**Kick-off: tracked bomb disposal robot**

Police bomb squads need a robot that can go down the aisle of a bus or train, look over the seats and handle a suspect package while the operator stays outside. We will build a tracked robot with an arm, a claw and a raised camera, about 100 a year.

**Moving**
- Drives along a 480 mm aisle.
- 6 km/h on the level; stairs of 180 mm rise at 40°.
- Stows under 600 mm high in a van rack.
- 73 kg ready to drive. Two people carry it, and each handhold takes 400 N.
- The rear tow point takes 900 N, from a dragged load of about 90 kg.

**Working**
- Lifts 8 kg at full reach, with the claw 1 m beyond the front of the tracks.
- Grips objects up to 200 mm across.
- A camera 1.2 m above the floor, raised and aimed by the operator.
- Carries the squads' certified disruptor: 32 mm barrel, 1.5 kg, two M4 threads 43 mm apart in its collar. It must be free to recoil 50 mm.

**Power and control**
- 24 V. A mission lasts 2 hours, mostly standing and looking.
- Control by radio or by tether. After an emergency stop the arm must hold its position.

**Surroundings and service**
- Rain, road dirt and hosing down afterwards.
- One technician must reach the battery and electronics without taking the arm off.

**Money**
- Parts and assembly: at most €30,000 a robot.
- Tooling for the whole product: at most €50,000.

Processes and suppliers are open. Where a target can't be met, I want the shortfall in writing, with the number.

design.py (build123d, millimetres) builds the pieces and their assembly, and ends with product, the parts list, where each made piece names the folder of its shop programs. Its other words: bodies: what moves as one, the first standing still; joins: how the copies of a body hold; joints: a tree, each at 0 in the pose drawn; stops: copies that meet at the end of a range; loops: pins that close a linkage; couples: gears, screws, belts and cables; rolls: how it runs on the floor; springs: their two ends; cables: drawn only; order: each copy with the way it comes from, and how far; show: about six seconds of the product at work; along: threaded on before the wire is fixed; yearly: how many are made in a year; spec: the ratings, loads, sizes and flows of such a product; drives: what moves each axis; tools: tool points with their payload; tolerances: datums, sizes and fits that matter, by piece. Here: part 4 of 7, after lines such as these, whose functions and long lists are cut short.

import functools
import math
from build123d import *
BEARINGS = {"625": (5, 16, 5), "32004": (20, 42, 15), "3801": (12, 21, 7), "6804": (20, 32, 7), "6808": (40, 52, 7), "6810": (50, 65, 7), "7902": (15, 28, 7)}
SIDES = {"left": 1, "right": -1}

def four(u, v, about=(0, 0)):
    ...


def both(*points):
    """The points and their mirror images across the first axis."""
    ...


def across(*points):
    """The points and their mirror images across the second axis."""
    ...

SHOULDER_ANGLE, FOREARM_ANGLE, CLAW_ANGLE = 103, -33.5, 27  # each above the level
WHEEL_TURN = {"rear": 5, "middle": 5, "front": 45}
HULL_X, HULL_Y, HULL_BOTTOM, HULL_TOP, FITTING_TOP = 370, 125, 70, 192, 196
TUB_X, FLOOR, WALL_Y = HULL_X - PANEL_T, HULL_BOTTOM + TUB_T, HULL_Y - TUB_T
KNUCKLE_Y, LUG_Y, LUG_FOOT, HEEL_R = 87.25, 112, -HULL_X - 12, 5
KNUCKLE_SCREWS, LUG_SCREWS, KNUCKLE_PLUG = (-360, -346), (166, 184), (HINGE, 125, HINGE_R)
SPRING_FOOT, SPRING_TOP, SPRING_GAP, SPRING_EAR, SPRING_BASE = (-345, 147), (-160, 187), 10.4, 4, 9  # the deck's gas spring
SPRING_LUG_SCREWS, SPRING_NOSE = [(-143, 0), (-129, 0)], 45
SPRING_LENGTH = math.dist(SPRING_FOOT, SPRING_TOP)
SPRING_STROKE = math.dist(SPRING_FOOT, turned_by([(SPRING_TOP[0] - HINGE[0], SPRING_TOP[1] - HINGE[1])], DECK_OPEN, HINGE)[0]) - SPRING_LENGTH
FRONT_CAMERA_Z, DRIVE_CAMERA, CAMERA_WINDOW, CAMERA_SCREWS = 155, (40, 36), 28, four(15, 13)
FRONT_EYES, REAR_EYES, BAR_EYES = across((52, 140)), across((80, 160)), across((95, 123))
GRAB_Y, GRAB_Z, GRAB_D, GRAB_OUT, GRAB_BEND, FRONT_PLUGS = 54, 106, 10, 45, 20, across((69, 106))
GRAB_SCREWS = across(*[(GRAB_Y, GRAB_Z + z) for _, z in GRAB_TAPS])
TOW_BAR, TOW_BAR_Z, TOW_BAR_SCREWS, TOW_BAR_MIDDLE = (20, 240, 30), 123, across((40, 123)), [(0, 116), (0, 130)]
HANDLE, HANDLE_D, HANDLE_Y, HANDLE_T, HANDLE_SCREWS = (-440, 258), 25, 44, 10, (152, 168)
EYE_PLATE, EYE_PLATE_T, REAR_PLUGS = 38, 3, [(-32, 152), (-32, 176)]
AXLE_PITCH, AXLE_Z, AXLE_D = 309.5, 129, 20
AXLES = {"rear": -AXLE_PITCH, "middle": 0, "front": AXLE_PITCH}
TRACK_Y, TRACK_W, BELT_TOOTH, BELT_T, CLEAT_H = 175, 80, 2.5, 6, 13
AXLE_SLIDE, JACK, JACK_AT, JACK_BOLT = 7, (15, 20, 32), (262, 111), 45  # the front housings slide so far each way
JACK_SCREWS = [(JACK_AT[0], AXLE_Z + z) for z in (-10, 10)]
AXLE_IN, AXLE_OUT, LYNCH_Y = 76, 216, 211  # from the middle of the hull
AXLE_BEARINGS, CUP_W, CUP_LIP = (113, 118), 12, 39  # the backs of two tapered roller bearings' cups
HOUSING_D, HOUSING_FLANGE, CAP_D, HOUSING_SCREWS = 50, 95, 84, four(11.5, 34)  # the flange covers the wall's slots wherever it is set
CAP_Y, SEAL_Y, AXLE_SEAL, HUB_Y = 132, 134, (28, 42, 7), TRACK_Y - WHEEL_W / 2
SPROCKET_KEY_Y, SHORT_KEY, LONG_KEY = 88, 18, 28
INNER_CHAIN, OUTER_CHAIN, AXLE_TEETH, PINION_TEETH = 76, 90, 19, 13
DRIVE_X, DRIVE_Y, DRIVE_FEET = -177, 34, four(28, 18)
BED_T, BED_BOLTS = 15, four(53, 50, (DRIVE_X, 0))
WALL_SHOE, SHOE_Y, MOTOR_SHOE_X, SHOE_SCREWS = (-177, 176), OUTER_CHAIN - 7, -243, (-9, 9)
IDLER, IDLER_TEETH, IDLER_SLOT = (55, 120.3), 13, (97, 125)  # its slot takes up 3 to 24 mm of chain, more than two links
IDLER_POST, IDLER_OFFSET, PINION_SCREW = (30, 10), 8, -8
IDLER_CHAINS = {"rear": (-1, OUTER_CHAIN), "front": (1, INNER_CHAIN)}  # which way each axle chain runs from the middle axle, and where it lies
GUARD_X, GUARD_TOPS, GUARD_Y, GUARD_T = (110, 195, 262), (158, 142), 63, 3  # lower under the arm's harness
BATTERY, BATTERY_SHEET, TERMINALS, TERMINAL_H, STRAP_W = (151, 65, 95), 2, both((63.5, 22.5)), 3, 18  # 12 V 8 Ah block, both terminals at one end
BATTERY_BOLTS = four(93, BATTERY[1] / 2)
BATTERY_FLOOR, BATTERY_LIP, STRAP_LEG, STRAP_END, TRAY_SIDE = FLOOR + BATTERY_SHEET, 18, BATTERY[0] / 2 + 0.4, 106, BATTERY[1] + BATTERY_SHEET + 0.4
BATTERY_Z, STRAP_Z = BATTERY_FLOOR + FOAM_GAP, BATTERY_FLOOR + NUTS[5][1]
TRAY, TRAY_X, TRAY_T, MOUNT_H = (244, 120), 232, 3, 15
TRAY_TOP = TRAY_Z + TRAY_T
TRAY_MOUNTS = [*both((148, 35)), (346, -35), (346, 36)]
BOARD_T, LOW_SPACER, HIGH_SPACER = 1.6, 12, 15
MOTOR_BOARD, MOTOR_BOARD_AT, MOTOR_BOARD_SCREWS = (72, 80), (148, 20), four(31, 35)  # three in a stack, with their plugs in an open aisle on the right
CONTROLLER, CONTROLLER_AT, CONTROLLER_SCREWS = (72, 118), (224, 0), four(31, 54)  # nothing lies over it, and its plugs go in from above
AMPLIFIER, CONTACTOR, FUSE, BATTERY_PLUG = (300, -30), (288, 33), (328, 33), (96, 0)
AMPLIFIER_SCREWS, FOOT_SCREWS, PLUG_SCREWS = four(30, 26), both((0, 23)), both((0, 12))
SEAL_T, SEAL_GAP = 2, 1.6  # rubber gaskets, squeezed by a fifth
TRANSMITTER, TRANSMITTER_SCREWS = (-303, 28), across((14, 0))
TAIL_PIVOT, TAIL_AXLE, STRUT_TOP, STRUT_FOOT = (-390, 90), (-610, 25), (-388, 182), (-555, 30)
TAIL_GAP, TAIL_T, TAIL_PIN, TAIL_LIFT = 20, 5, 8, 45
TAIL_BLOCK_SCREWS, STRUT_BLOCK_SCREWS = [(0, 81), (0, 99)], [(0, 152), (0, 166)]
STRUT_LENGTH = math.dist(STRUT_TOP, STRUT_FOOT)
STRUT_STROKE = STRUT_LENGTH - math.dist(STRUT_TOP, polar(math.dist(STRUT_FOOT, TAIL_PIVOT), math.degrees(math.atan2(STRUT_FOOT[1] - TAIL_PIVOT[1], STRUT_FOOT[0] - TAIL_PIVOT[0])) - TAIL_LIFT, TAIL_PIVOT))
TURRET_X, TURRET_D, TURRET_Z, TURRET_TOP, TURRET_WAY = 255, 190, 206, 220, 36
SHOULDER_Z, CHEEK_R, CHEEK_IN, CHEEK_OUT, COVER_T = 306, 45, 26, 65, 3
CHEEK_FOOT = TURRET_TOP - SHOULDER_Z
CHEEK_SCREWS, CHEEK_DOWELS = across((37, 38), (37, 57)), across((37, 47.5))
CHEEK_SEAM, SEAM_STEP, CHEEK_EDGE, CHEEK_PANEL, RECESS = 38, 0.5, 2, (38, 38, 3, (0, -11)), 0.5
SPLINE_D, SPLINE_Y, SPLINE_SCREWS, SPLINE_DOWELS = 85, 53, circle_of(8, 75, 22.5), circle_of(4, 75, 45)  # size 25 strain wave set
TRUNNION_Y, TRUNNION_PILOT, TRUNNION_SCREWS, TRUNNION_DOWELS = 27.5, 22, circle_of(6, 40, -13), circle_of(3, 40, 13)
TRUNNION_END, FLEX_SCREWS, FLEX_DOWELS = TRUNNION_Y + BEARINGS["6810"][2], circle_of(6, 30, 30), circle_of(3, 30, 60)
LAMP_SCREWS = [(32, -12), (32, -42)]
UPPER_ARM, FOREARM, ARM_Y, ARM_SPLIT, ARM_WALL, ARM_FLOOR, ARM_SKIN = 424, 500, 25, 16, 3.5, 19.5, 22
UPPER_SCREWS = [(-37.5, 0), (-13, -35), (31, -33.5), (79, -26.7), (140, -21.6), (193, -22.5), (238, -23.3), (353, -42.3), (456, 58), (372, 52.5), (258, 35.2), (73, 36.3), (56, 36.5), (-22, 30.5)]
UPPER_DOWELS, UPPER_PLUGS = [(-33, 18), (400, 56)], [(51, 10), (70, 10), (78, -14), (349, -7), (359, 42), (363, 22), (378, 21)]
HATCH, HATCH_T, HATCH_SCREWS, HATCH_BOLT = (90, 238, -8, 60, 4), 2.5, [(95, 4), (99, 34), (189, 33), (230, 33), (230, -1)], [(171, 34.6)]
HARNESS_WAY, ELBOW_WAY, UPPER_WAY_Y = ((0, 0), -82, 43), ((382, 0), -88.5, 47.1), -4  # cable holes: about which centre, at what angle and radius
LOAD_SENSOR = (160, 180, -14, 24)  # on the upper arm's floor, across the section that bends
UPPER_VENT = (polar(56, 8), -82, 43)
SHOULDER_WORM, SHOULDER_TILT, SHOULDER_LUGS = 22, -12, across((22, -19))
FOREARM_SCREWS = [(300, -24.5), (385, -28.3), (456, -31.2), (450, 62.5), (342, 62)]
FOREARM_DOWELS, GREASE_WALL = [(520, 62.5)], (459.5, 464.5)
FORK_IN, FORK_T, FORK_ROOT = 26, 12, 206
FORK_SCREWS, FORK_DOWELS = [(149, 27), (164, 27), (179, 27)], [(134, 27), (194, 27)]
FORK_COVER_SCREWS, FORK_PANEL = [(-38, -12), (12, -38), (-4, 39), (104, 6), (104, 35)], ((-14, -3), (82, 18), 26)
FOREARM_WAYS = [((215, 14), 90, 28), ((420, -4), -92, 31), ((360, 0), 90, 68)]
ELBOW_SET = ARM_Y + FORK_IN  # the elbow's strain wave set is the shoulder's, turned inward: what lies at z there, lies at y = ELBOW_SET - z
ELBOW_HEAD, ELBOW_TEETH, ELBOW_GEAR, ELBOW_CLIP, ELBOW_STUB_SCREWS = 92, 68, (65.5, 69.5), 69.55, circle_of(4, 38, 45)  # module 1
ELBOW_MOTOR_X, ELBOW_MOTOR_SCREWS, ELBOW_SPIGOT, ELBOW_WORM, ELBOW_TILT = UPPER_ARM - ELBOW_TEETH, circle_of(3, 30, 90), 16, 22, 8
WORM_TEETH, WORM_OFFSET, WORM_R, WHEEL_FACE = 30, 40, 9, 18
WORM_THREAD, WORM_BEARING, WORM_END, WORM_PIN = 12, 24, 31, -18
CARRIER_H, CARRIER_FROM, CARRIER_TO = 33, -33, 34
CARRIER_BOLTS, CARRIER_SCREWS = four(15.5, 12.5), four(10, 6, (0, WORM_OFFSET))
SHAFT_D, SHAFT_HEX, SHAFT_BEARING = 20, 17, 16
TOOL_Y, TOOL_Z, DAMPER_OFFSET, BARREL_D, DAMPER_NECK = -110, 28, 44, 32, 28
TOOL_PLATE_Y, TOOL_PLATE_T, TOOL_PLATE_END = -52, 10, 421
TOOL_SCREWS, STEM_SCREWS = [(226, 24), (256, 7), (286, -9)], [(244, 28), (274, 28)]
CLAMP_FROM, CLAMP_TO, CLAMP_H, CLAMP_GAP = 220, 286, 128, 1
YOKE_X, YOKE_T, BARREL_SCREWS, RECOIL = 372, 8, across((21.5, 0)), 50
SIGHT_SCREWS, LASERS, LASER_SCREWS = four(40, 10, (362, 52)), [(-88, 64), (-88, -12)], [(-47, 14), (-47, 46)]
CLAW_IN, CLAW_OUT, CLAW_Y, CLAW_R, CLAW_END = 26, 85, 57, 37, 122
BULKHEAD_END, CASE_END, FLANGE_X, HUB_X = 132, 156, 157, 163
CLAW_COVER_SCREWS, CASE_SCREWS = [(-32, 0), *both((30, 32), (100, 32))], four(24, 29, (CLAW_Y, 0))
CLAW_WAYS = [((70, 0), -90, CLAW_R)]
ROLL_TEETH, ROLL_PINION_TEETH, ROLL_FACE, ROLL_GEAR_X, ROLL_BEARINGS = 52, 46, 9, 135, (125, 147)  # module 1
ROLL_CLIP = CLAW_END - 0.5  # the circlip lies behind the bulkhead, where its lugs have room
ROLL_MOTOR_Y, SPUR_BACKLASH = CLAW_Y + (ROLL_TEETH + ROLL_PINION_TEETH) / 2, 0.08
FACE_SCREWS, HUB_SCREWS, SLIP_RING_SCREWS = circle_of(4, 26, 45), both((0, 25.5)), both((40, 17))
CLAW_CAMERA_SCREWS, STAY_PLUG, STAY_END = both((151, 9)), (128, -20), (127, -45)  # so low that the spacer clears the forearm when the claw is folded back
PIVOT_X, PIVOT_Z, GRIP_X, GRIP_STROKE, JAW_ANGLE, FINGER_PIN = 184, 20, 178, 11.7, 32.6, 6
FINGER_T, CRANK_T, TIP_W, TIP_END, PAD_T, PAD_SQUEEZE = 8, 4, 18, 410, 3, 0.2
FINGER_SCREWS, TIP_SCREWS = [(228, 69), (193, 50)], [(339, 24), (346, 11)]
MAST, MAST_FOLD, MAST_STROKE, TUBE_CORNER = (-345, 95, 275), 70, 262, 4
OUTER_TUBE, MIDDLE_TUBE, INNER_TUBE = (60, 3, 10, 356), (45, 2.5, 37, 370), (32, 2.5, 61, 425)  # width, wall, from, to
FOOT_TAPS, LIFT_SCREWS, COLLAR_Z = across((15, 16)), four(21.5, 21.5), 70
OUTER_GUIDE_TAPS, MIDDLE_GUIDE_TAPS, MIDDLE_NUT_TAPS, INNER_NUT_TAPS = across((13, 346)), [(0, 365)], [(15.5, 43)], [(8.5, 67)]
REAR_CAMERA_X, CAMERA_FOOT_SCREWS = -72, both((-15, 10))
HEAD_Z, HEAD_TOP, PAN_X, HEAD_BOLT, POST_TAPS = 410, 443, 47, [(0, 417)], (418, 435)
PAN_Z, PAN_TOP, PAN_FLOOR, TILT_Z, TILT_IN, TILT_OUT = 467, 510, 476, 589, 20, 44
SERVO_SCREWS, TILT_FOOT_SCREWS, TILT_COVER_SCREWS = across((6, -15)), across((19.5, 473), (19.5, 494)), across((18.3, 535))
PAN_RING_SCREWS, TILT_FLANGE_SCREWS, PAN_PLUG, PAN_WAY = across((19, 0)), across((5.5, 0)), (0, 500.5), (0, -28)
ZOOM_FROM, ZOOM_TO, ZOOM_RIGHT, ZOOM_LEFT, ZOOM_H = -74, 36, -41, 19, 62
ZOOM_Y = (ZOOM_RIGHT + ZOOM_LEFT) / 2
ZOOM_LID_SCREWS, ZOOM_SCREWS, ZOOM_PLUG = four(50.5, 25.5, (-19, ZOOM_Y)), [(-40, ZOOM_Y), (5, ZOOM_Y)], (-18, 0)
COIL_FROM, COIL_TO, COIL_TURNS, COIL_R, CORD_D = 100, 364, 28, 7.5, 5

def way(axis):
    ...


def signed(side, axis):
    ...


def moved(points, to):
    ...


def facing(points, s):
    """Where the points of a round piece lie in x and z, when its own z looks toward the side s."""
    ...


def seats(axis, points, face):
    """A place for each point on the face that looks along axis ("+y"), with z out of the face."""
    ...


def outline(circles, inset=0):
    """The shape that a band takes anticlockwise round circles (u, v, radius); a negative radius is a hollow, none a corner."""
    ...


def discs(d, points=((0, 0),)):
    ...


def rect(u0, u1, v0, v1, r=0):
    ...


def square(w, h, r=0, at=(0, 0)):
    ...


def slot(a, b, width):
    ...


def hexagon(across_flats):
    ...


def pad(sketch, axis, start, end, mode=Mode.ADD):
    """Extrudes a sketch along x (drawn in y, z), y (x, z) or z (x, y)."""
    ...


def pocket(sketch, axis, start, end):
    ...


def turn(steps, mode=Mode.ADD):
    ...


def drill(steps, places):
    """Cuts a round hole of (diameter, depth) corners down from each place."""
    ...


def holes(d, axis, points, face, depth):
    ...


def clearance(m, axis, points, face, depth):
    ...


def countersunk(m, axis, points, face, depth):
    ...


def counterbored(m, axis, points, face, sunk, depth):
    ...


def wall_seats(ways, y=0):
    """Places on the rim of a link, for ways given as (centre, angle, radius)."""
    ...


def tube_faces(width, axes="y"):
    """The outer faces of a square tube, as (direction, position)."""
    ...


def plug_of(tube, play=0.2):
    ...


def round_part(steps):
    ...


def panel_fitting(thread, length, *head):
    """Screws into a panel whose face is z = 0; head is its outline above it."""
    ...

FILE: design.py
def grip_rod():
    with BuildPart() as rod:
        turn([(0, 132), (16, 132), (16, 140), (10, 140), (10, GRIP_X), (0, GRIP_X)])
        pad(discs(12, [(0, GRIP_X)]), "x", -4, 4)
        for s in (-1, 1):
            pocket(rect(s * (FINGER_T / 2 - 0.2), s * 9, -9, 9), "z", FLANGE_X, GRIP_X + 7)
        holes(FINGER_PIN + 0.03, "+x", [(0, GRIP_X)], 5, 10)
    return rod.part


def claw_slip_ring():
    with BuildPart() as ring:
        pad(discs(24, [(CLAW_Y, 0)]), "x", 27, 52)
        pad(rect(33, 47, -22, 22, 2), "y", CLAW_IN + 5, CLAW_IN + 9)
        pad(rect(33, 47, -8, 8), "y", CLAW_IN + 9, CLAW_Y - 6)
        holes(8.1, "+x", [(CLAW_Y, 0)], 52, 15)
        clearance(3, "+y", SLIP_RING_SCREWS, CLAW_IN + 9, 4)
    return ring.part


def claw_slip_rotor():
    return round_part([(0, 38), (8, 38), (8, 53), (14, 53), (14, 60), (8, 60), (8, 63), (0, 63)])


def claw_camera():
    side = ROLL_MOTOR_Y + 28
    with BuildPart() as camera:
        pad(rect(side, side + 24, -15, 15, 2), "x", 124, CASE_END)
        pad(discs(16, [(side + 12, 0)]), "x", CASE_END, CASE_END + 2)
        counterbored(3, "+y", CLAW_CAMERA_SCREWS, side + 24, 10, 24)
    return camera.part


def drive_camera():
    with BuildPart() as camera:
        pad(square(*DRIVE_CAMERA, 3), "z", -30, 0)
        turn([(0, 0), (26, 0), (26, 5), (22, 5), (20, 3), (0, 3)])
        holes(3, "+z", CAMERA_SCREWS, 0, 7)
        holes(3, "-y", [(v, u) for u, v in CAMERA_FOOT_SCREWS], -18, 7)
    return camera.part


def aiming_camera():
    with BuildPart() as camera:
        pad(rect(308, 420, 36, 102, 3), "y", TOOL_PLATE_Y - 30, TOOL_PLATE_Y)
        pad(discs(20, [(TOOL_PLATE_Y - 15, 88)]), "x", 420, 423)
        add(Pos(308, TOOL_PLATE_Y - 15, 90) * Rot(0, -90, 0) * round_part([(0, 0), (20, 0), (20, 22), (16, 24), (16, 44), (8, 50), (0, 50)]))
        pocket(rect(306, 422, 34, 104) - rect(308.5, 419.5, 36.5, 101.5, 2.5), "y", TOOL_PLATE_Y - 27, TOOL_PLATE_Y - 26.5)  # the seam of its lid
        pad(discs(5.5, [(x, TOOL_PLATE_Y - 23) for x in (314, 414)]), "z", 102, 103.6)
        pad(discs(10, [(403, TOOL_PLATE_Y - 15)]), "z", 102, 114)  # the lasers' plug
        pad(discs(5.5, four(50, 27, (364, 69))), "y", TOOL_PLATE_Y - 31.2, TOOL_PLATE_Y - 30)
        holes(4, "+y", SIGHT_SCREWS, TOOL_PLATE_Y, 9)
    return camera.part


def aiming_laser():
    return panel_fitting(12, 14, (23, 0), (23, 4), (20, 4), (20, 9), (24, 9), (24, 17), (20, 17), (20, 38), (17, 42), (17, 60), (20, 64), (20, 96), (14, 96), (14, 94))

def disruptor():
    """The outer envelope only, along z from the yoke's front face."""
    with BuildPart() as barrel:
        tail = [c for z in range(-226, -208, 4) for c in ((30, z), (BARREL_D, z + 2))]
        turn([(0, -226), *tail, (BARREL_D, 0), (52, 0), (52, 7), (BARREL_D, 7), (BARREL_D, 12), (48, 12), (48, 24), (BARREL_D, 24), (BARREL_D, 121), (36, 121), (36, 149), (24, 149), (24, 141), (0, 141)])
        holes(4, "-z", BARREL_SCREWS, 0, 7)
    return barrel.part


def recoil_damper():
    collar = CLAMP_TO + 3
    with BuildPart() as damper:
        turn([(0, 138), (30, 138), (BARREL_D, 140), (BARREL_D, CLAMP_FROM - 0.1), (DAMPER_NECK, CLAMP_FROM - 0.1), (DAMPER_NECK, CLAMP_TO + 0.1), (BARREL_D, CLAMP_TO + 0.1), (BARREL_D, collar), (0, collar)])
        pad(hexagon(21), "z", collar, collar + 10)
        drill([(11.1, 0), (11.1, 19), (18.1, 19), (18.1, 25 + RECOIL)], seats("+z", [(0, 0)], collar + 10))
    return damper.part


def damper_rod():
    piston = CLAMP_TO - 6
    with BuildPart() as rod:
        turn([(0, piston - 6), (18, piston - 6), (18, piston), (11, piston), (11, YOKE_X), (0, YOKE_X)])
        holes(5, "+z", [(0, 0)], YOKE_X, 12)
    return rod.part


def turret_lamp():
    with BuildPart() as lamp:
        pad(rect(-6, 6, -21, 21, 2), "x", 0, 9)
        pad(discs(4, [(0, z) for z in (-8, -2.7, 2.7, 8)]), "x", 9, 10)
        counterbored(3, "+x", both((0, 15)), 9, 3, 9)
    return lamp.part


def lift_base():
    top = 38 + MAST_STROKE
    with BuildPart() as base:
        turn([(0, -11), (32, -11), (32, 22), (10, 22), (10, top), (12, top), (12, top + 4), (0, top + 4)])
        pad(square(52, 52, 3), "z", 22, 25)
        countersunk(3, "+z", LIFT_SCREWS, 25, 3)
    return base.part


def lift_block(tube, flange, points):
    """The square block of a nut, which its tube is screwed to."""
    start = tube[2]
    pad(discs(flange), "z", start - 12, start - 8)
    pad(plug_of(tube), "z", start - 8, start + 12)
    for axis, face in tube_faces(tube[0] - 2 * tube[1] - 0.2):
        holes(3, axis, points, face, 8.5)


def lift_middle():
    top = INNER_TUBE[2] + 12 + MAST_STROKE
    with BuildPart() as nut:
        lift_block(MIDDLE_TUBE, 46, MIDDLE_NUT_TAPS)
        turn([(0, 40), (16, 40), (16, top), (19, top), (19, top + 4), (0, top + 4)])
        drill([(10.1, 0), (10.1, 13), (12.4, 13), (12.4, top)], seats("-z", [(0, 0)], 25))
    return nut.part


def lift_upper():
    with BuildPart() as nut:
        lift_block(INNER_TUBE, 33, INNER_NUT_TAPS)
        holes(16.1, "+z", [(0, 0)], INNER_TUBE[2] + 12, 24)
    return nut.part


def head_motor():
    """A flat worm gearmotor; it bears on z = 0 and its output points down."""
    with BuildPart() as case:
        pad(rect(-13, 13, 0, 20, 5), "y", -20, 13)
        pad(outline([(0, 0, 13), (-13, -20), (13, -20)]), "z", 0, 20, Mode.INTERSECT)
        pad(discs(19.6, [(0, 10)]), "y", -44, -20)
        holes(6.1, "-z", [(0, 0)], 0, 14)
        holes(3, "-z", SERVO_SCREWS, 0, 7)
    return case.part


def pan_output():
    with BuildPart() as shaft:
        pad(discs(6), "z", -0.8, 13)
        pad(square(3.1, 8), "z", -5.8, -0.8)
    return shaft.part


def tilt_output():
    with BuildPart() as shaft:
        turn([(0, -4), (18, -4), (18, -0.2), (6, -0.2), (6, 13), (0, 13)])
        holes(3, "-z", TILT_FLANGE_SCREWS, -4, 3.8)
    return shaft.part


def pan_slip_ring():
    with BuildPart() as ring:
        pad(discs(31), "z", HEAD_TOP + 3, PAN_Z)
        pad(slot(*PAN_RING_SCREWS, 9), "z", PAN_Z - 3, PAN_Z)
        holes(16.1, "+z", [(0, 0)], PAN_Z, 24)
        clearance(3, "+z", PAN_RING_SCREWS, PAN_Z, 3)
    return ring.part


def pan_slip_rotor():
    return round_part([(12.05, HEAD_TOP), (16, HEAD_TOP), (16, PAN_Z - 1), (14.6, PAN_Z - 1), (14.6, PAN_Z), (12.05, PAN_Z)])


def zoom_camera():
    low = COVER_T - ZOOM_H / 2
    with BuildPart() as camera:
        pad(rect(-56, 22, ZOOM_Y - 24, ZOOM_Y + 24, 2), "z", low, 24)
        pad(discs(35, [(ZOOM_Y, 0)]), "x", 22, ZOOM_TO - 4)
        holes(3, "-z", ZOOM_SCREWS, low, 7)
    return camera.part


def coiled_cord():
    pitch = (COIL_TO - COIL_FROM) / COIL_TURNS
    with BuildPart() as cord:
        with BuildLine() as path:
            coil = Helix(pitch, COIL_TO - COIL_FROM, COIL_R, center=(0, 0, COIL_FROM))
        with BuildSketch(Plane(coil @ 0, z_dir=coil % 0)):
            Circle(CORD_D / 2)
        sweep(path=path.line, is_frenet=True)
        for end, tail in ((COIL_FROM, COLLAR_Z - 4), (COIL_TO, HEAD_Z - 20)):  # moulded strain reliefs
            pad(discs(2 * COIL_R + CORD_D + 1), "z", end - 3.5, end + 3.5)
            pad(discs(CORD_D), "z", end, tail)
    return cord.part


def strut_eye(z, gap=TAIL_GAP):
    pad(discs(14, [(0, z)]), "y", 0.2 - gap / 2, gap / 2 - 0.2)
    holes(TAIL_PIN + 0.1, "+y", [(0, z)], TAIL_GAP / 2, TAIL_GAP)


def strut_rod():
    with BuildPart() as rod:
        turn([(0, 0), (12, 0), (12, 24), (8, 26), (8, 102), (13.9, 102), (13.9, 108), (0, 108)])
        strut_eye(0)
    return rod.part


def strut_body():
    with BuildPart() as body:
        turn([(8.1, 92), (18, 92), (18, 196), (11, 200), (11, STRUT_LENGTH), (0, STRUT_LENGTH), (0, 108 + STRUT_STROKE), (14, 108 + STRUT_STROKE), (14, 102), (8.1, 102)])
        strut_eye(STRUT_LENGTH)
    return body.part


def deck_spring_rod():
    piston = SPRING_NOSE + 8 + SPRING_STROKE
    with BuildPart() as rod:
        turn([(0, 0), (9.6, 0), (9.6, 16), (10, 18), (10, piston), (17.9, piston), (17.9, piston + 6), (0, piston + 6)])
        strut_eye(0, SPRING_GAP)
    return rod.part


def deck_spring_body():
    floor = SPRING_NOSE + 14 + SPRING_STROKE
    with BuildPart() as body:
        turn([(10.1, SPRING_NOSE), (22, SPRING_NOSE), (22, SPRING_LENGTH - 22), (9.6, SPRING_LENGTH - 18), (9.6, SPRING_LENGTH), (0, SPRING_LENGTH), (0, floor), (18, floor), (18, SPRING_NOSE + 8), (10.1, SPRING_NOSE + 8)])
        strut_eye(SPRING_LENGTH, SPRING_GAP)
    return body.part


def battery():
    length, width, high = BATTERY
    with BuildPart() as block:
        pad(rect(-length / 2, length / 2, 0, high, 3), "y", -width / 2, width / 2)
        pad(discs(10, TERMINALS), "z", high, high + TERMINAL_H)
        holes(5, "+z", TERMINALS, high + TERMINAL_H, 8)
    return block.part


def main_fuse():
    """Bridges the two inner terminals, so that no lead of the pack is unfused."""
    ends = both((0, BATTERY[1] / 2 - TERMINALS[-1][1]))
    with BuildPart() as link:
        pad(slot(*ends, 12), "z", 0, 2)
        pad(square(16, 8, 1), "z", -2, 8)
        clearance(5, "+z", ends, 2, 2)
    return link.part


def cable_lug():
    with BuildPart() as lug:
        pad(slot((0, 0), (8, 0), 10), "z", 0, 2)
        pad(discs(7, [(0, 3.5)]), "x", 8, 20)
        clearance(5, "+z", [(0, 0)], 2, 2)
    return lug.part


def footed_box(length, width, high, screws):
    """A housing on a 3 mm foot plate with screw holes."""
    with BuildPart() as unit:
        pad(square(max(length, 2 * screws[-1][0] + 8), max(width, 2 * screws[-1][1] + 8), 2), "z", 0, 3)
        pad(square(length, width, 2), "z", 3, high)
        clearance(3, "+z", screws, 3, 3)
    return unit.part


def transmitter():
    with BuildPart() as unit:
        pad(square(56, 20, 2), "z", 0, 46)
        pad(square(26, 24, 1, (0, 24)), "y", -12, -10)
        holes(3, "-z", TRANSMITTER_SCREWS, 0, 8)
    return unit.part


def load_sensor():
    with BuildPart() as sensor:
        pad(rect(*LOAD_SENSOR, 2), "y", ARM_SKIN - 4, ARM_SKIN)
    return sensor.part


def rubber_mount():
    with BuildPart() as mount:
        turn([(0, 0), (20, 0), (20, 2), (17, MOUNT_H / 2), (20, MOUNT_H - 2), (20, MOUNT_H), (0, MOUNT_H)])
        holes(4, "+z", [(0, 0)], MOUNT_H, 6.5)
        holes(4, "-z", [(0, 0)], 0, 6.5)
    return mount.part


# ================================================================ the links' frames
HULL = Location()
TURRET = Pos(TURRET_X, 0, 0)
SHOULDER = Pos(TURRET_X, 0, SHOULDER_Z)
UPPER = SHOULDER * Rot(0, -SHOULDER_ANGLE, 0)
FORE = UPPER * Pos(UPPER_ARM, 0, 0) * Rot(0, SHOULDER_ANGLE - FOREARM_ANGLE, 0)
WRIST = FORE * Pos(FOREARM, 0, 0) * Rot(0, FOREARM_ANGLE - CLAW_ANGLE, 0)
CLAW = WRIST * Pos(0, CLAW_Y, 0)
ELBOW_INPUT = UPPER * Pos(UPPER_ARM, ELBOW_SET, 0) * seats("-y", [(0, 0)], 0)[0]
ELBOW_OUTPUT = FORE * Pos(0, ELBOW_SET, 0) * seats("-y", [(0, 0)], 0)[0]
ELBOW_PINION = ELBOW_INPUT * Pos(-ELBOW_TEETH, 0, 0) * Rot(0, 0, 180 / ELBOW_TEETH)
WRIST_DRIVE = FORE * Pos(FOREARM, 0, 0)
MAST_FOOT = Pos(*MAST)
PAN = MAST_FOOT * Pos(PAN_X, 0, 0)
TILT = PAN * Pos(0, 0, TILT_Z)
STRUT, DECK_SPRING = (Plane((a[0], 0, a[1]), z_dir=(b[0] - a[0], 0, b[1] - a[1]), x_dir=(b[1] - a[1], 0, a[0] - b[0])).location for a, b in ((STRUT_TOP, STRUT_FOOT), (SPRING_FOOT, SPRING_TOP)))


def on_axis(axis, point=(0, 0), face=0):
    return seats(axis, [point], face)[0]


def spot(frame, *point):
    return [round(v, 3) for v in (frame * Pos(*point)).position]


def heading(frame, direction):
    """A direction of that frame, as "+y" or a vector, in the robot's coordinates."""
    direction = way(direction) if isinstance(direction, str) else Vector(direction).normalized()
    return [round(v, 6) for v in (frame * Pos(direction)).position - frame.position]


# ================================================================ order of assembly: each put() places copies and is one step of it
PLACES, BODIES, JOINS, SCREWS, DOWELS, ORDER = {}, {"hull": []}, [], {}, {}, []
bench = {"steps": [ORDER], "body": "hull", "frame": HULL}
SCREW_KINDS = {"Cap screw": "ISO4762", "Button screw": "ISO7380", "Countersunk screw": "ISO10642", "Set screw": "ISO4026", "Hexagon bolt": "ISO4017", "Flanged screw": None}


def on(body, frame=None):
    bench.update(body=body, frame=frame or bench["frame"])


def copy(piece, at=HULL, body=None):
    PLACES.setdefault(piece, []).append(bench["frame"] * at)
    name = f"{piece}-{len(PLACES[piece])}"
    BODIES.setdefault(body or bench["body"], []).append(name)
    return name


def step(names, side=None, travel=60, lowered=False, **words):
    """side is where they come from; a list of (side, length) is a path from their place outward. What is lowered comes down into the hull first."""
    if lowered or isinstance(side, list):
        moves = side if isinstance(side, list) else [(side, travel)]
        words["path"] = [[round(v * length, 3) for v in heading(bench["frame"], s)] for s, length in moves] + [[0, 0, 150]] * lowered
    elif side:
        words.update({"from": heading(bench["frame"], side), "travel": travel})
    bench["steps"][-1].append({"put": names, **words})


def put(piece, side=None, at=HULL, travel=60, body=None, join=None, **words):
    names = [copy(piece, place, body) for place in (at if isinstance(at, list) else [at])]
    step(names, side, travel, **words)
    JOINS.extend([name, *join] for name in names if join)
    return names if isinstance(at, list) else names[0]


def put_unit(fixed, moving, turning, side, at=HULL, moving_at=None, travel=60):
    """The fixed and the moving part of a bought unit."""
    names = [copy(fixed, at), copy(moving, moving_at or at, turning)]
    step(names, side, travel)
    return names


def bearing(size, side, at, turning, housing=None, travel=60):
    outer, inner = put_unit(f"Outer ring {size}", f"Inner ring {size}", turning, side, at, travel=travel)
    if housing:
        JOINS.append([outer, housing, "press"])
    return outer, inner


def screws(kind, m, length, axis, points, face, further=2, **words):
    name = f"{kind} M{m}x{length}"
    SCREWS[name] = (kind, m, length)
    return put(name, axis, seats(axis, points, face), length + further, **words)


cap, button, flush, flanged = (functools.partial(screws, kind) for kind in ("Cap screw", "Button screw", "Countersunk screw", "Flanged screw"))


def dowels(d, length, axis, points, start, host):
    """Pressed into the host, from start outward along the axis."""
    name = f"Dowel {d}x{length}"
    DOWELS[name] = (d, length)
    return put(name, axis, seats(axis, points, start), length + 2, join=(host, "press"))


def begin(group):
    bench["steps"].append([])
    bench.setdefault("open", []).append(group)


def end():
    ORDER.append({"group": bench["open"].pop(), "steps": bench["steps"].pop()})


def bring(group, side, travel=100):
    step(["@" + group], side, travel)


def copies(piece, shape):
    return [place * shape for place in PLACES[piece]]


CENTRE = [(0, 0)]

# ---------------------------------------------------------------- hull and its end fittings
tub = put("Hull tub")
front_panel = put("Front panel", "+x", join=(tub, "weld"))  # TIG, all round
rear_panel = put("Rear panel", "-x", join=(tub, "weld"))
for s in SIDES.values():
    put("Chain guard", "+z", Pos(0, s * (GUARD_Y + GUARD_T / 2), 0), 130, join=(tub, "weld"))
put("Tow bar", "-x", join=(rear_panel, "glue"))
cap(8, 20, "+x", TOW_BAR_SCREWS, -TUB_X)
button(5, 30, "-x", TOW_BAR_MIDDLE, -HULL_X - TOW_BAR[0])
button(5, 8, "+x", FRONT_PLUGS, HULL_X)
button(6, 8, "-x", REAR_PLUGS, -HULL_X)
put("Eye plate", "-x", on_axis("-x", REAR_EYES[1], -HULL_X))
put("Eye bolt", "-x", seats("-x", BAR_EYES, -HULL_X - TOW_BAR[0]) + [on_axis("-x", REAR_EYES[0], -HULL_X), on_axis("-x", REAR_EYES[1], -HULL_X - EYE_PLATE_T) * Rot(0, 0, 70)], 15)
put("Eye bolt", "+x", seats("+x", FRONT_EYES, HULL_X), 15)
put("Handle bracket", "-x", [Pos(0, s * (HANDLE_Y + HANDLE_T / 2), 0) for s in SIDES.values()], join=(rear_panel, "glue"))
cap(5, 20, "+x", across(*[(HANDLE_Y + HANDLE_T / 2, z) for z in HANDLE_SCREWS]), -TUB_X)
put("Handle bar", "+z", on_axis("+y", HANDLE, -HANDLE_Y))
put("Tail block", "-x", join=(rear_panel, "glue"))
cap(5, 16, "+x", TAIL_BLOCK_SCREWS, -TUB_X)
put("Strut clevis", "-x", join=(rear_panel, "glue"))
begin("front handle")
front_handle = put("Front handle", at=Pos(HULL_X, 0, GRAB_Z))
handle_feet = put("Handle foot", "-x", [Pos(HULL_X, s * GRAB_Y, GRAB_Z) for s in SIDES.values()], join=(front_handle, "weld"))  # 3 mm fillet, all round
end()
bring("front handle", "+x")
JOINS += [[foot, front_panel, "glue"] for foot in handle_feet]  # screwed, on sealant
cap(6, 16, "-x", GRAB_SCREWS, TUB_X, 8, lowered=True)
for s in SIDES.values():
    button(6, 20, signed(s, "y"), [HANDLE], s * (HANDLE_Y + HANDLE_T))
    put("Hinge lug", "-x", Pos(0, s * LUG_Y, 0))
    button(6, 20, "-x", [(s * LUG_Y, z) for z in LUG_SCREWS], LUG_FOOT)

# ---------------------------------------------------------------- axles, motors and chains
AXLE_FRAMES = {(side, axle): on_axis(signed(s, "y"), (x, AXLE_Z)) for side, s in SIDES.items() for axle, x in AXLES.items()}
SPROCKETS, DRIVE_MOTORS, PINIONS, IDLERS, CHAINS, TYRES = {}, {}, {}, {}, {}, {}
JACK_HEAD = AXLES["front"] - HOUSING_D / 2 - JACK_BOLT
for s in SIDES.values():
    begin(f"jack {s}")
    put("Jack block", at=Pos(JACK_AT[0], s * JACK_AT[1], AXLE_Z) * Rot(90 - 90 * s, 0, 0))
    put("Nut M6", "-x", on_axis("-x", (s * JACK_AT[1], AXLE_Z), JACK_AT[0] - JACK[0] / 2), 10)
    screws("Hexagon bolt", 6, JACK_BOLT, "-x", [(s * JACK_AT[1], AXLE_Z)], JACK_HEAD)
    end()
    bring(f"jack {s}", [(signed(-s, "y"), 25), ("+z", 100)])
    flush(5, 16, signed(s, "y"), JACK_SCREWS, s * HULL_Y, join=(tub, "glue"))  # heads bedded in sealant
for (side, axle), frame in AXLE_FRAMES.items():
    wheel, slides = f"{side} {axle} wheel", axle == "front"
    on("hull", frame)
    housing = put("Axle housing", "+z", join=None if slides else (tub, "glue"))  # screwed, on flange sealant, which at the front is one that never sets
    first = bearing("32004", "+z", on_axis("-z", face=AXLE_BEARINGS[0]), wheel, housing)  # packed with grease
    put("Bearing spacer", "+z", Pos(0, 0, AXLE_BEARINGS[0]))
    put("Inner spacer", "+z", Pos(0, 0, AXLE_BEARINGS[0]), body=wheel)
    second = bearing("32004", "+z", Pos(0, 0, AXLE_BEARINGS[1]), wheel, housing)
    axle_cap = put("Axle cap", "+z")
    put("Axle seal", "+z", Pos(0, 0, SEAL_Y), join=(axle_cap, "press"))
    if slides:
        put("Small washer M5", "-z", seats("-z", HOUSING_SCREWS, WALL_Y), 30, lowered=True)
    cap(5, 20, "-z", HOUSING_SCREWS, WALL_Y - slides, 30, lowered=True)
    on(wheel, frame * Rot(0, 0, WHEEL_TURN[axle]))
    shaft = put("Axle", "+z", travel=80)
    JOINS += [[first[1], shaft, "press"], [second[1], shaft, "press"]]
    put("Short key", "+x", Pos(0, 0, SPROCKET_KEY_Y), 15, lowered=True)
    put("Long key", "+x", Pos(0, 0, TRACK_Y), 15)
    SPROCKETS[side, axle] = put("Axle sprocket", "-z", travel=35, lowered=True)
    put("Washer M8", "-z", on_axis("-z", face=AXLE_IN), 15, lowered=True)
    button(8, 16, "-z", CENTRE, AXLE_IN - 2, 8, lowered=True)

begin("drive motors")
on("hull", HULL)
put("Motor bed")
for side, s in SIDES.items():
    on("hull", HULL)
    frame = on_axis(signed(s, "y"), (DRIVE_X, AXLE_Z))
    DRIVE_MOTORS[side] = put_unit("Drive motor", "Drive motor shaft", f"{side} pinion", "+z", frame, frame * Pos(0, 0, INNER_CHAIN))
    flush(6, 25, "-z", moved(DRIVE_FEET, (DRIVE_X, s * DRIVE_Y)), FLOOR)
    on(f"{side} pinion", frame * Pos(0, 0, INNER_CHAIN))
    PINIONS[side] = put("Drive pinion", "+z")
    screws("Set screw", 4, 6, "+x", [(0, PINION_SCREW)], 15)
end()
on("hull", HULL)
bring("drive motors", [("+x", 5), ("+z", 130)])
flush(5, 16, "-z", BED_BOLTS, HULL_BOTTOM, join=(tub, "glue"))  # heads bedded in sealant
for side, s in SIDES.items():
    put("Motor chain shoe", "+z", Pos(MOTOR_SHOE_X, s * INNER_CHAIN, FLOOR), 130)
    flush(5, 16, "-z", [(MOTOR_SHOE_X + x, s * INNER_CHAIN) for x in SHOE_SCREWS], HULL_BOTTOM, join=(tub, "glue"))  # heads bedded in sealant
    for axle, (run, y) in IDLER_CHAINS.items():
        idler, at, post = f"{side} {axle} idler", run * IDLER[0], s * (y + IDLER_OFFSET + IDLER_POST[1] / 2)
        begin(idler)
        put("Idler post", at=Pos(at, post, 0))
        on("hull", on_axis(signed(s, "y"), (at, IDLER[1]), s * y))
        IDLERS[side, axle] = put_unit("Idler stud", "Idler sprocket", idler, "-z")[1]
        put("Small washer M8", "+z", Pos(0, 0, IDLER_OFFSET + IDLER_POST[1]), 15)
        put("Lock nut M8", "+z", Pos(0, 0, IDLER_OFFSET + IDLER_POST[1] + 1.6), 15)
        end()
        on("hull", HULL)
        bring(idler, [(signed(-s, "y"), 25), ("+z", 130)])
        flush(5, 16, "-z", [(at + x, post) for x in SHOE_SCREWS], HULL_BOTTOM, join=(tub, "glue"))  # heads bedded in sealant
    put("Wall shoe", [("+x", 60), (signed(-s, "y"), 25), ("+z", 40)], Pos(WALL_SHOE[0], s * WALL_Y, WALL_SHOE[1]) * Rot(0, 0, 90 - 90 * s))
    shoe_bolts = [(WALL_SHOE[0] + x, WALL_SHOE[1]) for x in SHOE_SCREWS]
    flush(5, 50, signed(s, "y"), shoe_bolts, s * HULL_Y, join=(tub, "glue"))  # heads bedded in sealant
    put("Washer M5", signed(-s, "y"), seats(signed(-s, "y"), shoe_bolts, s * SHOE_Y), 10, lowered=True)
    put("Lock nut M5", signed(-s, "y"), seats(signed(-s, "y"), shoe_bolts, s * (SHOE_Y - 1.2)), 8, lowered=True)
    CHAINS[side, "motor"] = put("Motor chain", at=AXLE_FRAMES[side, "rear"] * Pos(0, 0, INNER_CHAIN), in_place="wound")
    for axle, (run, y) in IDLER_CHAINS.items():
        CHAINS[side, axle] = put("Axle chain", at=on_axis("-y", (0, AXLE_Z), s * y) * Rot(0, 90 - 90 * run, 0), in_place="wound")

# ---------------------------------------------------------------- electronics and battery
battery_tray = put("Battery tray", "+z", Pos(0, 0, FLOOR), 130)
flush(5, 20, "-z", BATTERY_BOLTS, HULL_BOTTOM, join=(tub, "glue"))  # studs, bedded in sealant
put("Nut M5", "+z", seats("+z", BATTERY_BOLTS, BATTERY_FLOOR), 130)
put("Battery pad", "+z", seats("+z", across((50, 0)), BATTERY_FLOOR), 130, join=(battery_tray, "glue"))
begin("electronics")
put("Electronics tray")
put("Rubber mount", "-z", seats("+z", TRAY_MOUNTS, FLOOR))
button(4, 8, "+z", TRAY_MOUNTS, TRAY_TOP)
for piece, middle, feet in (("Drive amplifier", AMPLIFIER, AMPLIFIER_SCREWS), ("Contactor", CONTACTOR, FOOT_SCREWS), ("Fuse holder", FUSE, FOOT_SCREWS), ("Battery plug", BATTERY_PLUG, PLUG_SCREWS)):
    put(piece, "+z", Pos(*middle, TRAY_TOP))
    cap(3, 6, "+z", moved(feet, middle), TRAY_TOP + 3)
BOARD_LEVELS = [TRAY_TOP + LOW_SPACER + k * (BOARD_T + HIGH_SPACER) for k in range(3)]  # motor boards for the mast, for wrist and claw, and for shoulder, elbow and turret
CONTROLLER_Z = TRAY_TOP + HIGH_SPACER  # two leads cross under it
for piece, middle, corners, levels in (("Controller board", CONTROLLER_AT, CONTROLLER_SCREWS, [CONTROLLER_Z]), ("Motor board", MOTOR_BOARD_AT, MOTOR_BOARD_SCREWS, BOARD_LEVELS)):
    for level in levels:
        spacer, high = ("Low spacer", LOW_SPACER) if level == BOARD_LEVELS[0] else ("High spacer", HIGH_SPACER)
        put(spacer, "+z", seats("+z", moved(corners, middle), level - high), 10)
        put(piece, "+z", Pos(*middle, level))
    cap(3, 6, "+z", moved(corners, middle), levels[-1] + BOARD_T)
end()
bring("electronics", "+z", 130)  # the boards are plugged up from above once the tray is in
flush(4, 8, "-z", TRAY_MOUNTS, HULL_BOTTOM, join=(tub, "glue"))  # heads bedded in sealant
put("Camera gasket", [("-x", 8), ("+z", 70)], on_axis("+x", (0, FRONT_CAMERA_Z), TUB_X))
put("Drive camera", [("-x", 8), ("+z", 70)], on_axis("+x", (0, FRONT_CAMERA_Z), TUB_X - SEAL_GAP))
button(3, 14, "+x", moved(CAMERA_SCREWS, (0, FRONT_CAMERA_Z)), HULL_X, join=(front_panel, "glue"))  # heads bedded in sealant
for s in SIDES.values():
    put("Battery", "+z", Pos(0, s * BATTERY[1] / 2, BATTERY_Z), 130)
    put("Battery strap", "+z", Pos(0, s * BATTERY[1] / 2, STRAP_Z), 130)
put("Wing nut", "+z", [place * Rot(0, 0, 90) for place in seats("+z", BATTERY_BOLTS, STRAP_Z + BATTERY_SHEET)], 130)
POSTS, POST_Z = sorted(p for s in SIDES.values() for p in moved(TERMINALS, (0, s * BATTERY[1] / 2))), BATTERY_Z + BATTERY[2] + TERMINAL_H
put("Main fuse", "+z", Pos(POSTS[0][0], 0, POST_Z))
put("Cable lug", "+z", seats("+z", POSTS[::3], POST_Z))
button(5, 8, "+z", POSTS, POST_Z + 2)

# ---------------------------------------------------------------- claw
ROLL_AXIS = on_axis("+x", (CLAW_Y, 0))
ROLL_MOTOR_AXIS = on_axis("+x", (ROLL_MOTOR_Y, 0))
FINGERS = {"upper finger": CLAW, "lower finger": CLAW * Rot(180, 0, 0)}
for finger, frame in FINGERS.items():
    begin(finger)
    on(finger, frame)
    put("Finger")
    put("Finger strap", "-y", Pos(0, -FINGER_T / 2 - CRANK_T, 0))
    put("Finger crank", "+y", Pos(0, FINGER_T / 2, 0))
    button(4, 16, "+y", FINGER_SCREWS, FINGER_T / 2 + CRANK_T)
    tip = put("Finger tip", "+x")
    button(4, 18, "+y", TIP_SCREWS, TIP_W / 2)
    put("Finger pad", "-z", join=(tip, "glue"))
    end()

begin("roll bulkhead")
on("wrist", WRIST)
bulkhead = put("Roll bulkhead")
rear_roll = bearing("6808", "+x", ROLL_AXIS * Pos(0, 0, ROLL_BEARINGS[0]), "claw", bulkhead)
PINION_PHASE = ROLL_MOTOR_AXIS * Rot(0, 0, 180 / ROLL_PINION_TEETH)
ROLL_MOTOR = put_unit("Roll motor", "Roll motor shaft", "roll pinion", "-x", ROLL_MOTOR_AXIS, PINION_PHASE)
flush(3, 16, "+x", moved(FACE_SCREWS, (ROLL_MOTOR_Y, 0)), BULKHEAD_END)
put("Roll pinion", "+x", PINION_PHASE, body="roll pinion", join=(ROLL_MOTOR[1], "glue"))  # keyed, with retaining compound
end()

begin("roll head")
gear_case = put("Roll gear case")
front_roll = bearing("6808", "-x", ROLL_AXIS * Pos(0, 0, ROLL_BEARINGS[1]), "claw", gear_case)
on("claw")
spindle = put("Roll spindle", "+x", ROLL_AXIS)
JOINS += [[front_roll[1], spindle, "press"], [rear_roll[1], spindle, "press"]]
put("Roll key", [("+y", 3), ("-x", 40)], ROLL_AXIS * Pos(0, 0, ROLL_GEAR_X + ROLL_FACE / 2))
put("Roll gear", "-x", ROLL_AXIS)
bring("roll bulkhead", "-x")
put("Roll spacer", "-x", ROLL_AXIS * Pos(0, 0, ROLL_CLIP), 15)
put("Circlip 40", "-x", ROLL_AXIS * Pos(0, 0, ROLL_CLIP - 1.75), 15)
GRIP_ACTUATOR = put_unit("Grip actuator", "Grip rod", "grip rod", "-x", ROLL_AXIS, travel=80)
on("claw", CLAW)
flush(3, 12, "+x", FACE_SCREWS, HUB_X)
put("Claw hub", "+x")
flush(6, 12, "+x", HUB_SCREWS, HUB_X + 6)
bring("upper finger", "+z")
bring("lower finger", "-z")
put("Finger pin", "+y", seats("+y", both((PIVOT_X, PIVOT_Z)), 14), 35)
for z in (-PIVOT_Z, PIVOT_Z):
    put("E-clip 4", "-x", on_axis("-y", (PIVOT_X, z), -14.25), 12)
put("Grip pin", "+y", on_axis("+y", (GRIP_X, 0), -8), 25, "grip rod", (GRIP_ACTUATOR[1], "glue"))  # a slip fit, with retaining compound
end()

begin("claw")
on("wrist", WRIST)
claw_housing = put("Claw housing")
put("Grommet", "-z", wall_seats(CLAW_WAYS, CLAW_Y - 12), join=(claw_housing, "press"))
slip_rotor = put_unit("Claw slip ring", "Claw slip rotor", "claw", "+y", moving_at=ROLL_AXIS)[1]
JOINS.append([slip_rotor, GRIP_ACTUATOR[0], "press"])  # a keyed plug that is pushed home
cap(3, 8, "+y", SLIP_RING_SCREWS, CLAW_IN + 9)
bring("roll head", "+x")
cap(5, 35, "+x", CASE_SCREWS, CASE_END - 8)
JOINS += [[bulkhead, half, "glue"] for half in (claw_housing, gear_case)]  # screwed, on flange sealant
put("Claw camera", "+y")
cap(3, 20, "+y", CLAW_CAMERA_SCREWS, ROLL_MOTOR_Y + 42)
end()

begin("wrist wheel")
on("wrist", WRIST * on_axis("+y"))
wrist_shaft = put("Wrist shaft")
put("Long key", "+x", travel=15)
put("Long key", "-x", Rot(0, 0, 180), 15)
wrist_wheel = put("Worm wheel", "+z")
end()
begin("worm")  # its bearings are pressed on by their inner rings, before it meets the motor
on("forearm", WRIST_DRIVE)
WORM_AXIS = on_axis("+x", (0, WORM_OFFSET))
wrist_worm = put("Worm", at=WORM_AXIS, body="wrist worm")
near_rings = bearing("7902", "-x", WORM_AXIS * Pos(0, 0, -WORM_END), "wrist worm")
far_rings = bearing("7902", "+x", WORM_AXIS * Pos(0, 0, WORM_BEARING), "wrist worm")
end()
begin("wrist drive")
WRIST_MOTOR = put_unit("Wrist motor", "Wrist motor shaft", "wrist worm", None, Pos(0, 0, WORM_OFFSET), WORM_AXIS)
bring("worm", "+x")
on("wrist worm", WRIST_DRIVE * WORM_AXIS)
put("Worm pin", "+y", on_axis("+y", (0, WORM_PIN), -8), 25, join=(wrist_worm, "press"))
on("forearm", WRIST_DRIVE)
carrier = put("Worm carrier", "+x", Pos(0, 0, WORM_OFFSET), 80)
JOINS += [[ring, host, "press"] for rings in (near_rings, far_rings) for ring, host in zip(rings, (carrier, wrist_worm))]
cap(4, 65, "+x", moved(CARRIER_BOLTS, (0, WORM_OFFSET)), CARRIER_TO - 7)
bring("wrist wheel", "-z")
end()


def forearm_side(piece, s):
    """The forearm's body or cover, on the side s, with its bearing."""
    on("forearm", FORE)
    half = put(piece)
    JOINS.append([bearing("6804", signed(-s, "y"), on_axis(signed(s, "y"), (FOREARM, 0), s * SHAFT_BEARING), "wrist", half)[1], wrist_shaft, "press"])
    return half


begin("forearm cover")
forearm_cover = forearm_side("Forearm cover", 1)
end()
begin("tool")
on("forearm", FORE)
put("Tool plate")
put("Aiming camera", "-y")
flush(4, 16, "+y", SIGHT_SCREWS, TOOL_PLATE_Y + TOOL_PLATE_T)
put("Laser bracket", "+x")
cap(4, 16, "+x", LASER_SCREWS, TOOL_PLATE_END + 8)
put("Aiming laser", "+x", seats("+x", LASERS, TOOL_PLATE_END + 8), 20)
end()
begin("disruptor")
on("disruptor")
put("Yoke", at=Pos(YOKE_X, TOOL_Y, TOOL_Z))
put("Disruptor", "+x", on_axis("+x", (TOOL_Y, TOOL_Z), YOKE_X + YOKE_T), 240)
cap(4, 14, "-x", moved(BARREL_SCREWS, (TOOL_Y, TOOL_Z)), YOKE_X)
damper_lines = moved(both((0, DAMPER_OFFSET)), (TOOL_Y, TOOL_Z))
on("forearm")
DAMPERS = [put_unit("Recoil damper", "Damper rod", "disruptor", "-x", line, travel=170) for line in seats("+x", damper_lines, 0)]
on("disruptor")
button(5, 16, "+x", damper_lines, YOKE_X + YOKE_T)
end()
begin("forearm")
forearm = forearm_side("Forearm", -1)
dowels(4, 12, "+y", FOREARM_DOWELS, ARM_SPLIT - 7, forearm)
bring("wrist drive", "+y")  # packed with worm gear grease
flush(5, 12, "-y", moved(CARRIER_SCREWS, (FOREARM, 0)), -ARM_Y)
bring("forearm cover", "+y")
JOINS.append([forearm_cover, forearm, "glue"])
flush(5, 12, "+y", moved(CARRIER_SCREWS, (FOREARM, 0)), ARM_Y)

flush(4, 20, "+y", FOREARM_SCREWS, ARM_Y)
for place in wall_seats(FOREARM_WAYS):
    on("forearm", FORE * place)
    put("Grommet", "+z", travel=15, join=(forearm, "press"))
on("wrist", WRIST)
for s in SIDES.values():
    put("Shaft spacer", signed(s, "y"), on_axis(signed(s, "y"), face=s * (FORK_IN - 3)))
bring("claw", "+y")
put("Washer M8", "+y", on_axis("+y", face=CLAW_IN + FORK_T))
button(8, 16, "+y", CENTRE, CLAW_IN + FORK_T + 2)
claw_cover = put("Claw cover", [("+y", 1), ("+z", 100)], join=(claw_housing, "glue"))
flush(3, 10, "+y", CLAW_COVER_SCREWS, CLAW_OUT + COVER_T)
put("Grommet", "+y", on_axis("+y", (18, 0), CLAW_OUT + COVER_T), 15, join=(claw_cover, "press"))
put("Wrist stay", "-y")
button(3, 4, "-y", [STAY_PLUG], -FORK_IN - 4)
button(8, 16, "-y", CENTRE, -FORK_IN - 4)
put("Stay spacer", "-z", on_axis("+y", STAY_END, -FORK_IN))
cap(5, 65, "-y", [STAY_END], -FORK_IN - 4)
end()

# ---------------------------------------------------------------- upper arm, elbow and shoulder
TRUNNIONS, WAVE_GENERATORS, FLEXSPLINES, FLEX_PINS, SPLINE_PINS = {}, {}, {}, {}, {}
for joint, link, frame in (*[(side, "upper arm", UPPER * on_axis(signed(s, "y"))) for side, s in SIDES.items()], ("elbow", "forearm", ELBOW_OUTPUT)):
    begin(f"{joint} trunnion")
    on(link, frame)
    TRUNNIONS[joint] = put("Trunnion")
    dowels(5, 12, "-z", TRUNNION_DOWELS, ARM_Y + 7, TRUNNIONS[joint])
    FLEX_PINS[joint] = dowels(4, 10, "+z", FLEX_DOWELS, TRUNNION_END - 5, TRUNNIONS[joint])
    if joint == "elbow":
        near_input = bearing("625", "+z", Pos(0, 0, TRUNNION_END + 2 - BEARINGS["625"][2]), "elbow input", TRUNNIONS[joint])[1]
    end()


def fit_trunnion(side):
    s = SIDES[side]
    bring(f"{side} trunnion", signed(s, "y"))
    flush(5, 14, signed(-s, "y"), facing(TRUNNION_SCREWS, s), s * ARM_FLOOR)


def fit_flexspline(joint):
    FLEXSPLINES[joint] = put("Flexspline", "+z")
    JOINS.extend([pin, FLEXSPLINES[joint], "glue"] for pin in FLEX_PINS[joint])  # high-strength retaining compound; heat frees it
    cap(6, 14, "+z", FLEX_SCREWS, TRUNNION_END + 5)


def fit_circular_spline(joint):
    spline = put("Circular spline", "+z")
    JOINS.extend([pin, spline, "glue"] for pin in SPLINE_PINS[joint])  # high-strength retaining compound; heat frees it
    cap(4, 16, "+z", SPLINE_SCREWS, CHEEK_OUT - 4.5)


def fit_elbow_gear():
    gear = put("Elbow gear", "+z")
    put("E-clip 6", "-x", Pos(0, 0, ELBOW_CLIP + 0.05), 12)
    return gear


begin("upper arm cover")
on("upper arm", UPPER)
upper_cover = put("Upper arm cover")
fit_trunnion("right")
flush(3, 6, "-y", UPPER_PLUGS, -ARM_Y)
end()
begin("elbow stub")
on("upper arm", UPPER * on_axis("-y", (UPPER_ARM, 0)))
elbow_stub = put("Elbow stub")
far_input = bearing("625", "-z", Pos(0, 0, ARM_Y - 2), "elbow input", elbow_stub)[1]
end()
begin("right fork plate")
on("forearm", FORE)
fork_ring = bearing("6810", "-y", on_axis("-y", face=-TRUNNION_Y), "upper arm", put("Right fork plate"))[1]
bring("elbow stub", "-y")  # pressed in on the bench, with an anvil under the inner ring
end()
for side, s in SIDES.items():
    begin(f"{side} cheek")
    on("turret", SHOULDER)
    host = put(f"{side.capitalize()} cheek")
    JOINS.append([bearing("6810", signed(s, "y"), on_axis(signed(s, "y"), face=s * TRUNNION_Y), "upper arm", host)[1], TRUNNIONS[side], "press"])
    dowels(5, 12, "-z", [(x, s * y) for x, y in CHEEK_DOWELS], CHEEK_FOOT + 6, host)
    SPLINE_PINS[side] = dowels(4, 12, signed(s, "y"), SPLINE_DOWELS, s * (SPLINE_Y - 6), host)
    put("Turret lamp", "+x", Pos(CHEEK_R - SEAM_STEP, s * LAMP_SCREWS[0][0], sum(z for _, z in LAMP_SCREWS) / 2))
    cap(3, 12, "+x", [(s * y, z) for y, z in LAMP_SCREWS], CHEEK_R - SEAM_STEP + 6)
    end()
begin("arm")
on("upper arm", UPPER)
upper_arm = put("Upper arm")
put("Load sensor", "-y", join=(upper_arm, "glue"))  # on a spot ground bare
SPLINE_PINS["elbow"] = dowels(4, 12, "-y", moved(SPLINE_DOWELS, (UPPER_ARM, 0)), ELBOW_SET - SPLINE_Y + 6, upper_arm)
fit_trunnion("left")
dowels(4, 12, "-y", UPPER_DOWELS, 7 - ARM_SPLIT, upper_arm)
SHOULDER_MOTOR = put_unit("Shoulder motor", "Shoulder motor shaft", "shoulder input", "-y", moving_at=on_axis("+y"), travel=100)
cap(4, 35, "-y", SHOULDER_LUGS, -10)
on("upper arm", ELBOW_INPUT)
elbow_ring = bearing("6810", "+z", Pos(0, 0, TRUNNION_Y), "forearm", upper_arm)[1]
bring("elbow trunnion", "-z")
on("forearm", ELBOW_OUTPUT)
fit_flexspline("elbow")
on("elbow input", ELBOW_INPUT)
input_shaft = put("Elbow input shaft", "+z")
WAVE_GENERATORS["elbow"] = put("Wave generator", "+z")
on("upper arm")
fit_circular_spline("elbow")
on("elbow input")
elbow_gear = fit_elbow_gear()
on("upper arm", UPPER)
ELBOW_MOTOR = put_unit("Elbow motor", "Elbow motor shaft", "elbow pinion", "-y", Pos(ELBOW_MOTOR_X, 0, 0), UPPER.inverse() * ELBOW_PINION)
flush(4, 16, "+y", moved(ELBOW_MOTOR_SCREWS, (ELBOW_MOTOR_X, 0)), ARM_Y)
on("elbow pinion", ELBOW_PINION)
elbow_pinion = fit_elbow_gear()
on("upper arm", UPPER)
bring("upper arm cover", "-y")
JOINS.append([upper_cover, upper_arm, "glue"])
put("Arm hatch", "-y", join=(upper_cover, "glue"))
flush(3, 6, "-y", HATCH_SCREWS, -ARM_Y)
flush(4, 20, "-y", UPPER_SCREWS + HATCH_BOLT, -ARM_Y)
for piece, place in zip(("Harness grommet", "Grommet"), wall_seats([HARNESS_WAY, ELBOW_WAY], UPPER_WAY_Y)):
    on("upper arm", UPPER * place)
    put(piece, "+z", travel=15, join=(upper_arm, "press"))
on("upper arm", UPPER * wall_seats([UPPER_VENT])[0])
put("Breather", "+z", travel=15)
on("upper arm", UPPER)
bring("right fork plate", "-y")
flush(4, 18, "-y", moved(ELBOW_STUB_SCREWS, (UPPER_ARM, 0)), -TRUNNION_END - 3)
JOINS += [[elbow_ring, TRUNNIONS["elbow"], "press"], [fork_ring, elbow_stub, "press"], [near_input, input_shaft, "press"], [far_input, input_shaft, "press"]]
on("forearm", FORE)
put("Left fork plate", "+y")
flush(5, 20, "+y", TRUNNION_SCREWS, FORK_IN + FORK_T)
bring("forearm", "+x")
dowels(8, 30, "+y", FORK_DOWELS, FORK_IN + FORK_T - 30, forearm)
flush(6, 35, "+y", FORK_SCREWS, FORK_IN + FORK_T)
flush(6, 25, "-y", FORK_SCREWS, -FORK_IN - FORK_T)
for side, s in SIDES.items():
    put(f"{side.capitalize()} fork cover", signed(s, "y"), join=(f"{side.capitalize()} fork plate-1", "glue"))
    button(4, 10, signed(s, "y"), FORK_COVER_SCREWS, s * (FORK_IN + FORK_T + COVER_T))
bring("tool", "-y")
flush(6, 40, "-y", TOOL_SCREWS, TOOL_PLATE_Y)
put("Inner clamp", "-y")
cap(6, 45, "-y", STEM_SCREWS, TOOL_PLATE_Y - 33)
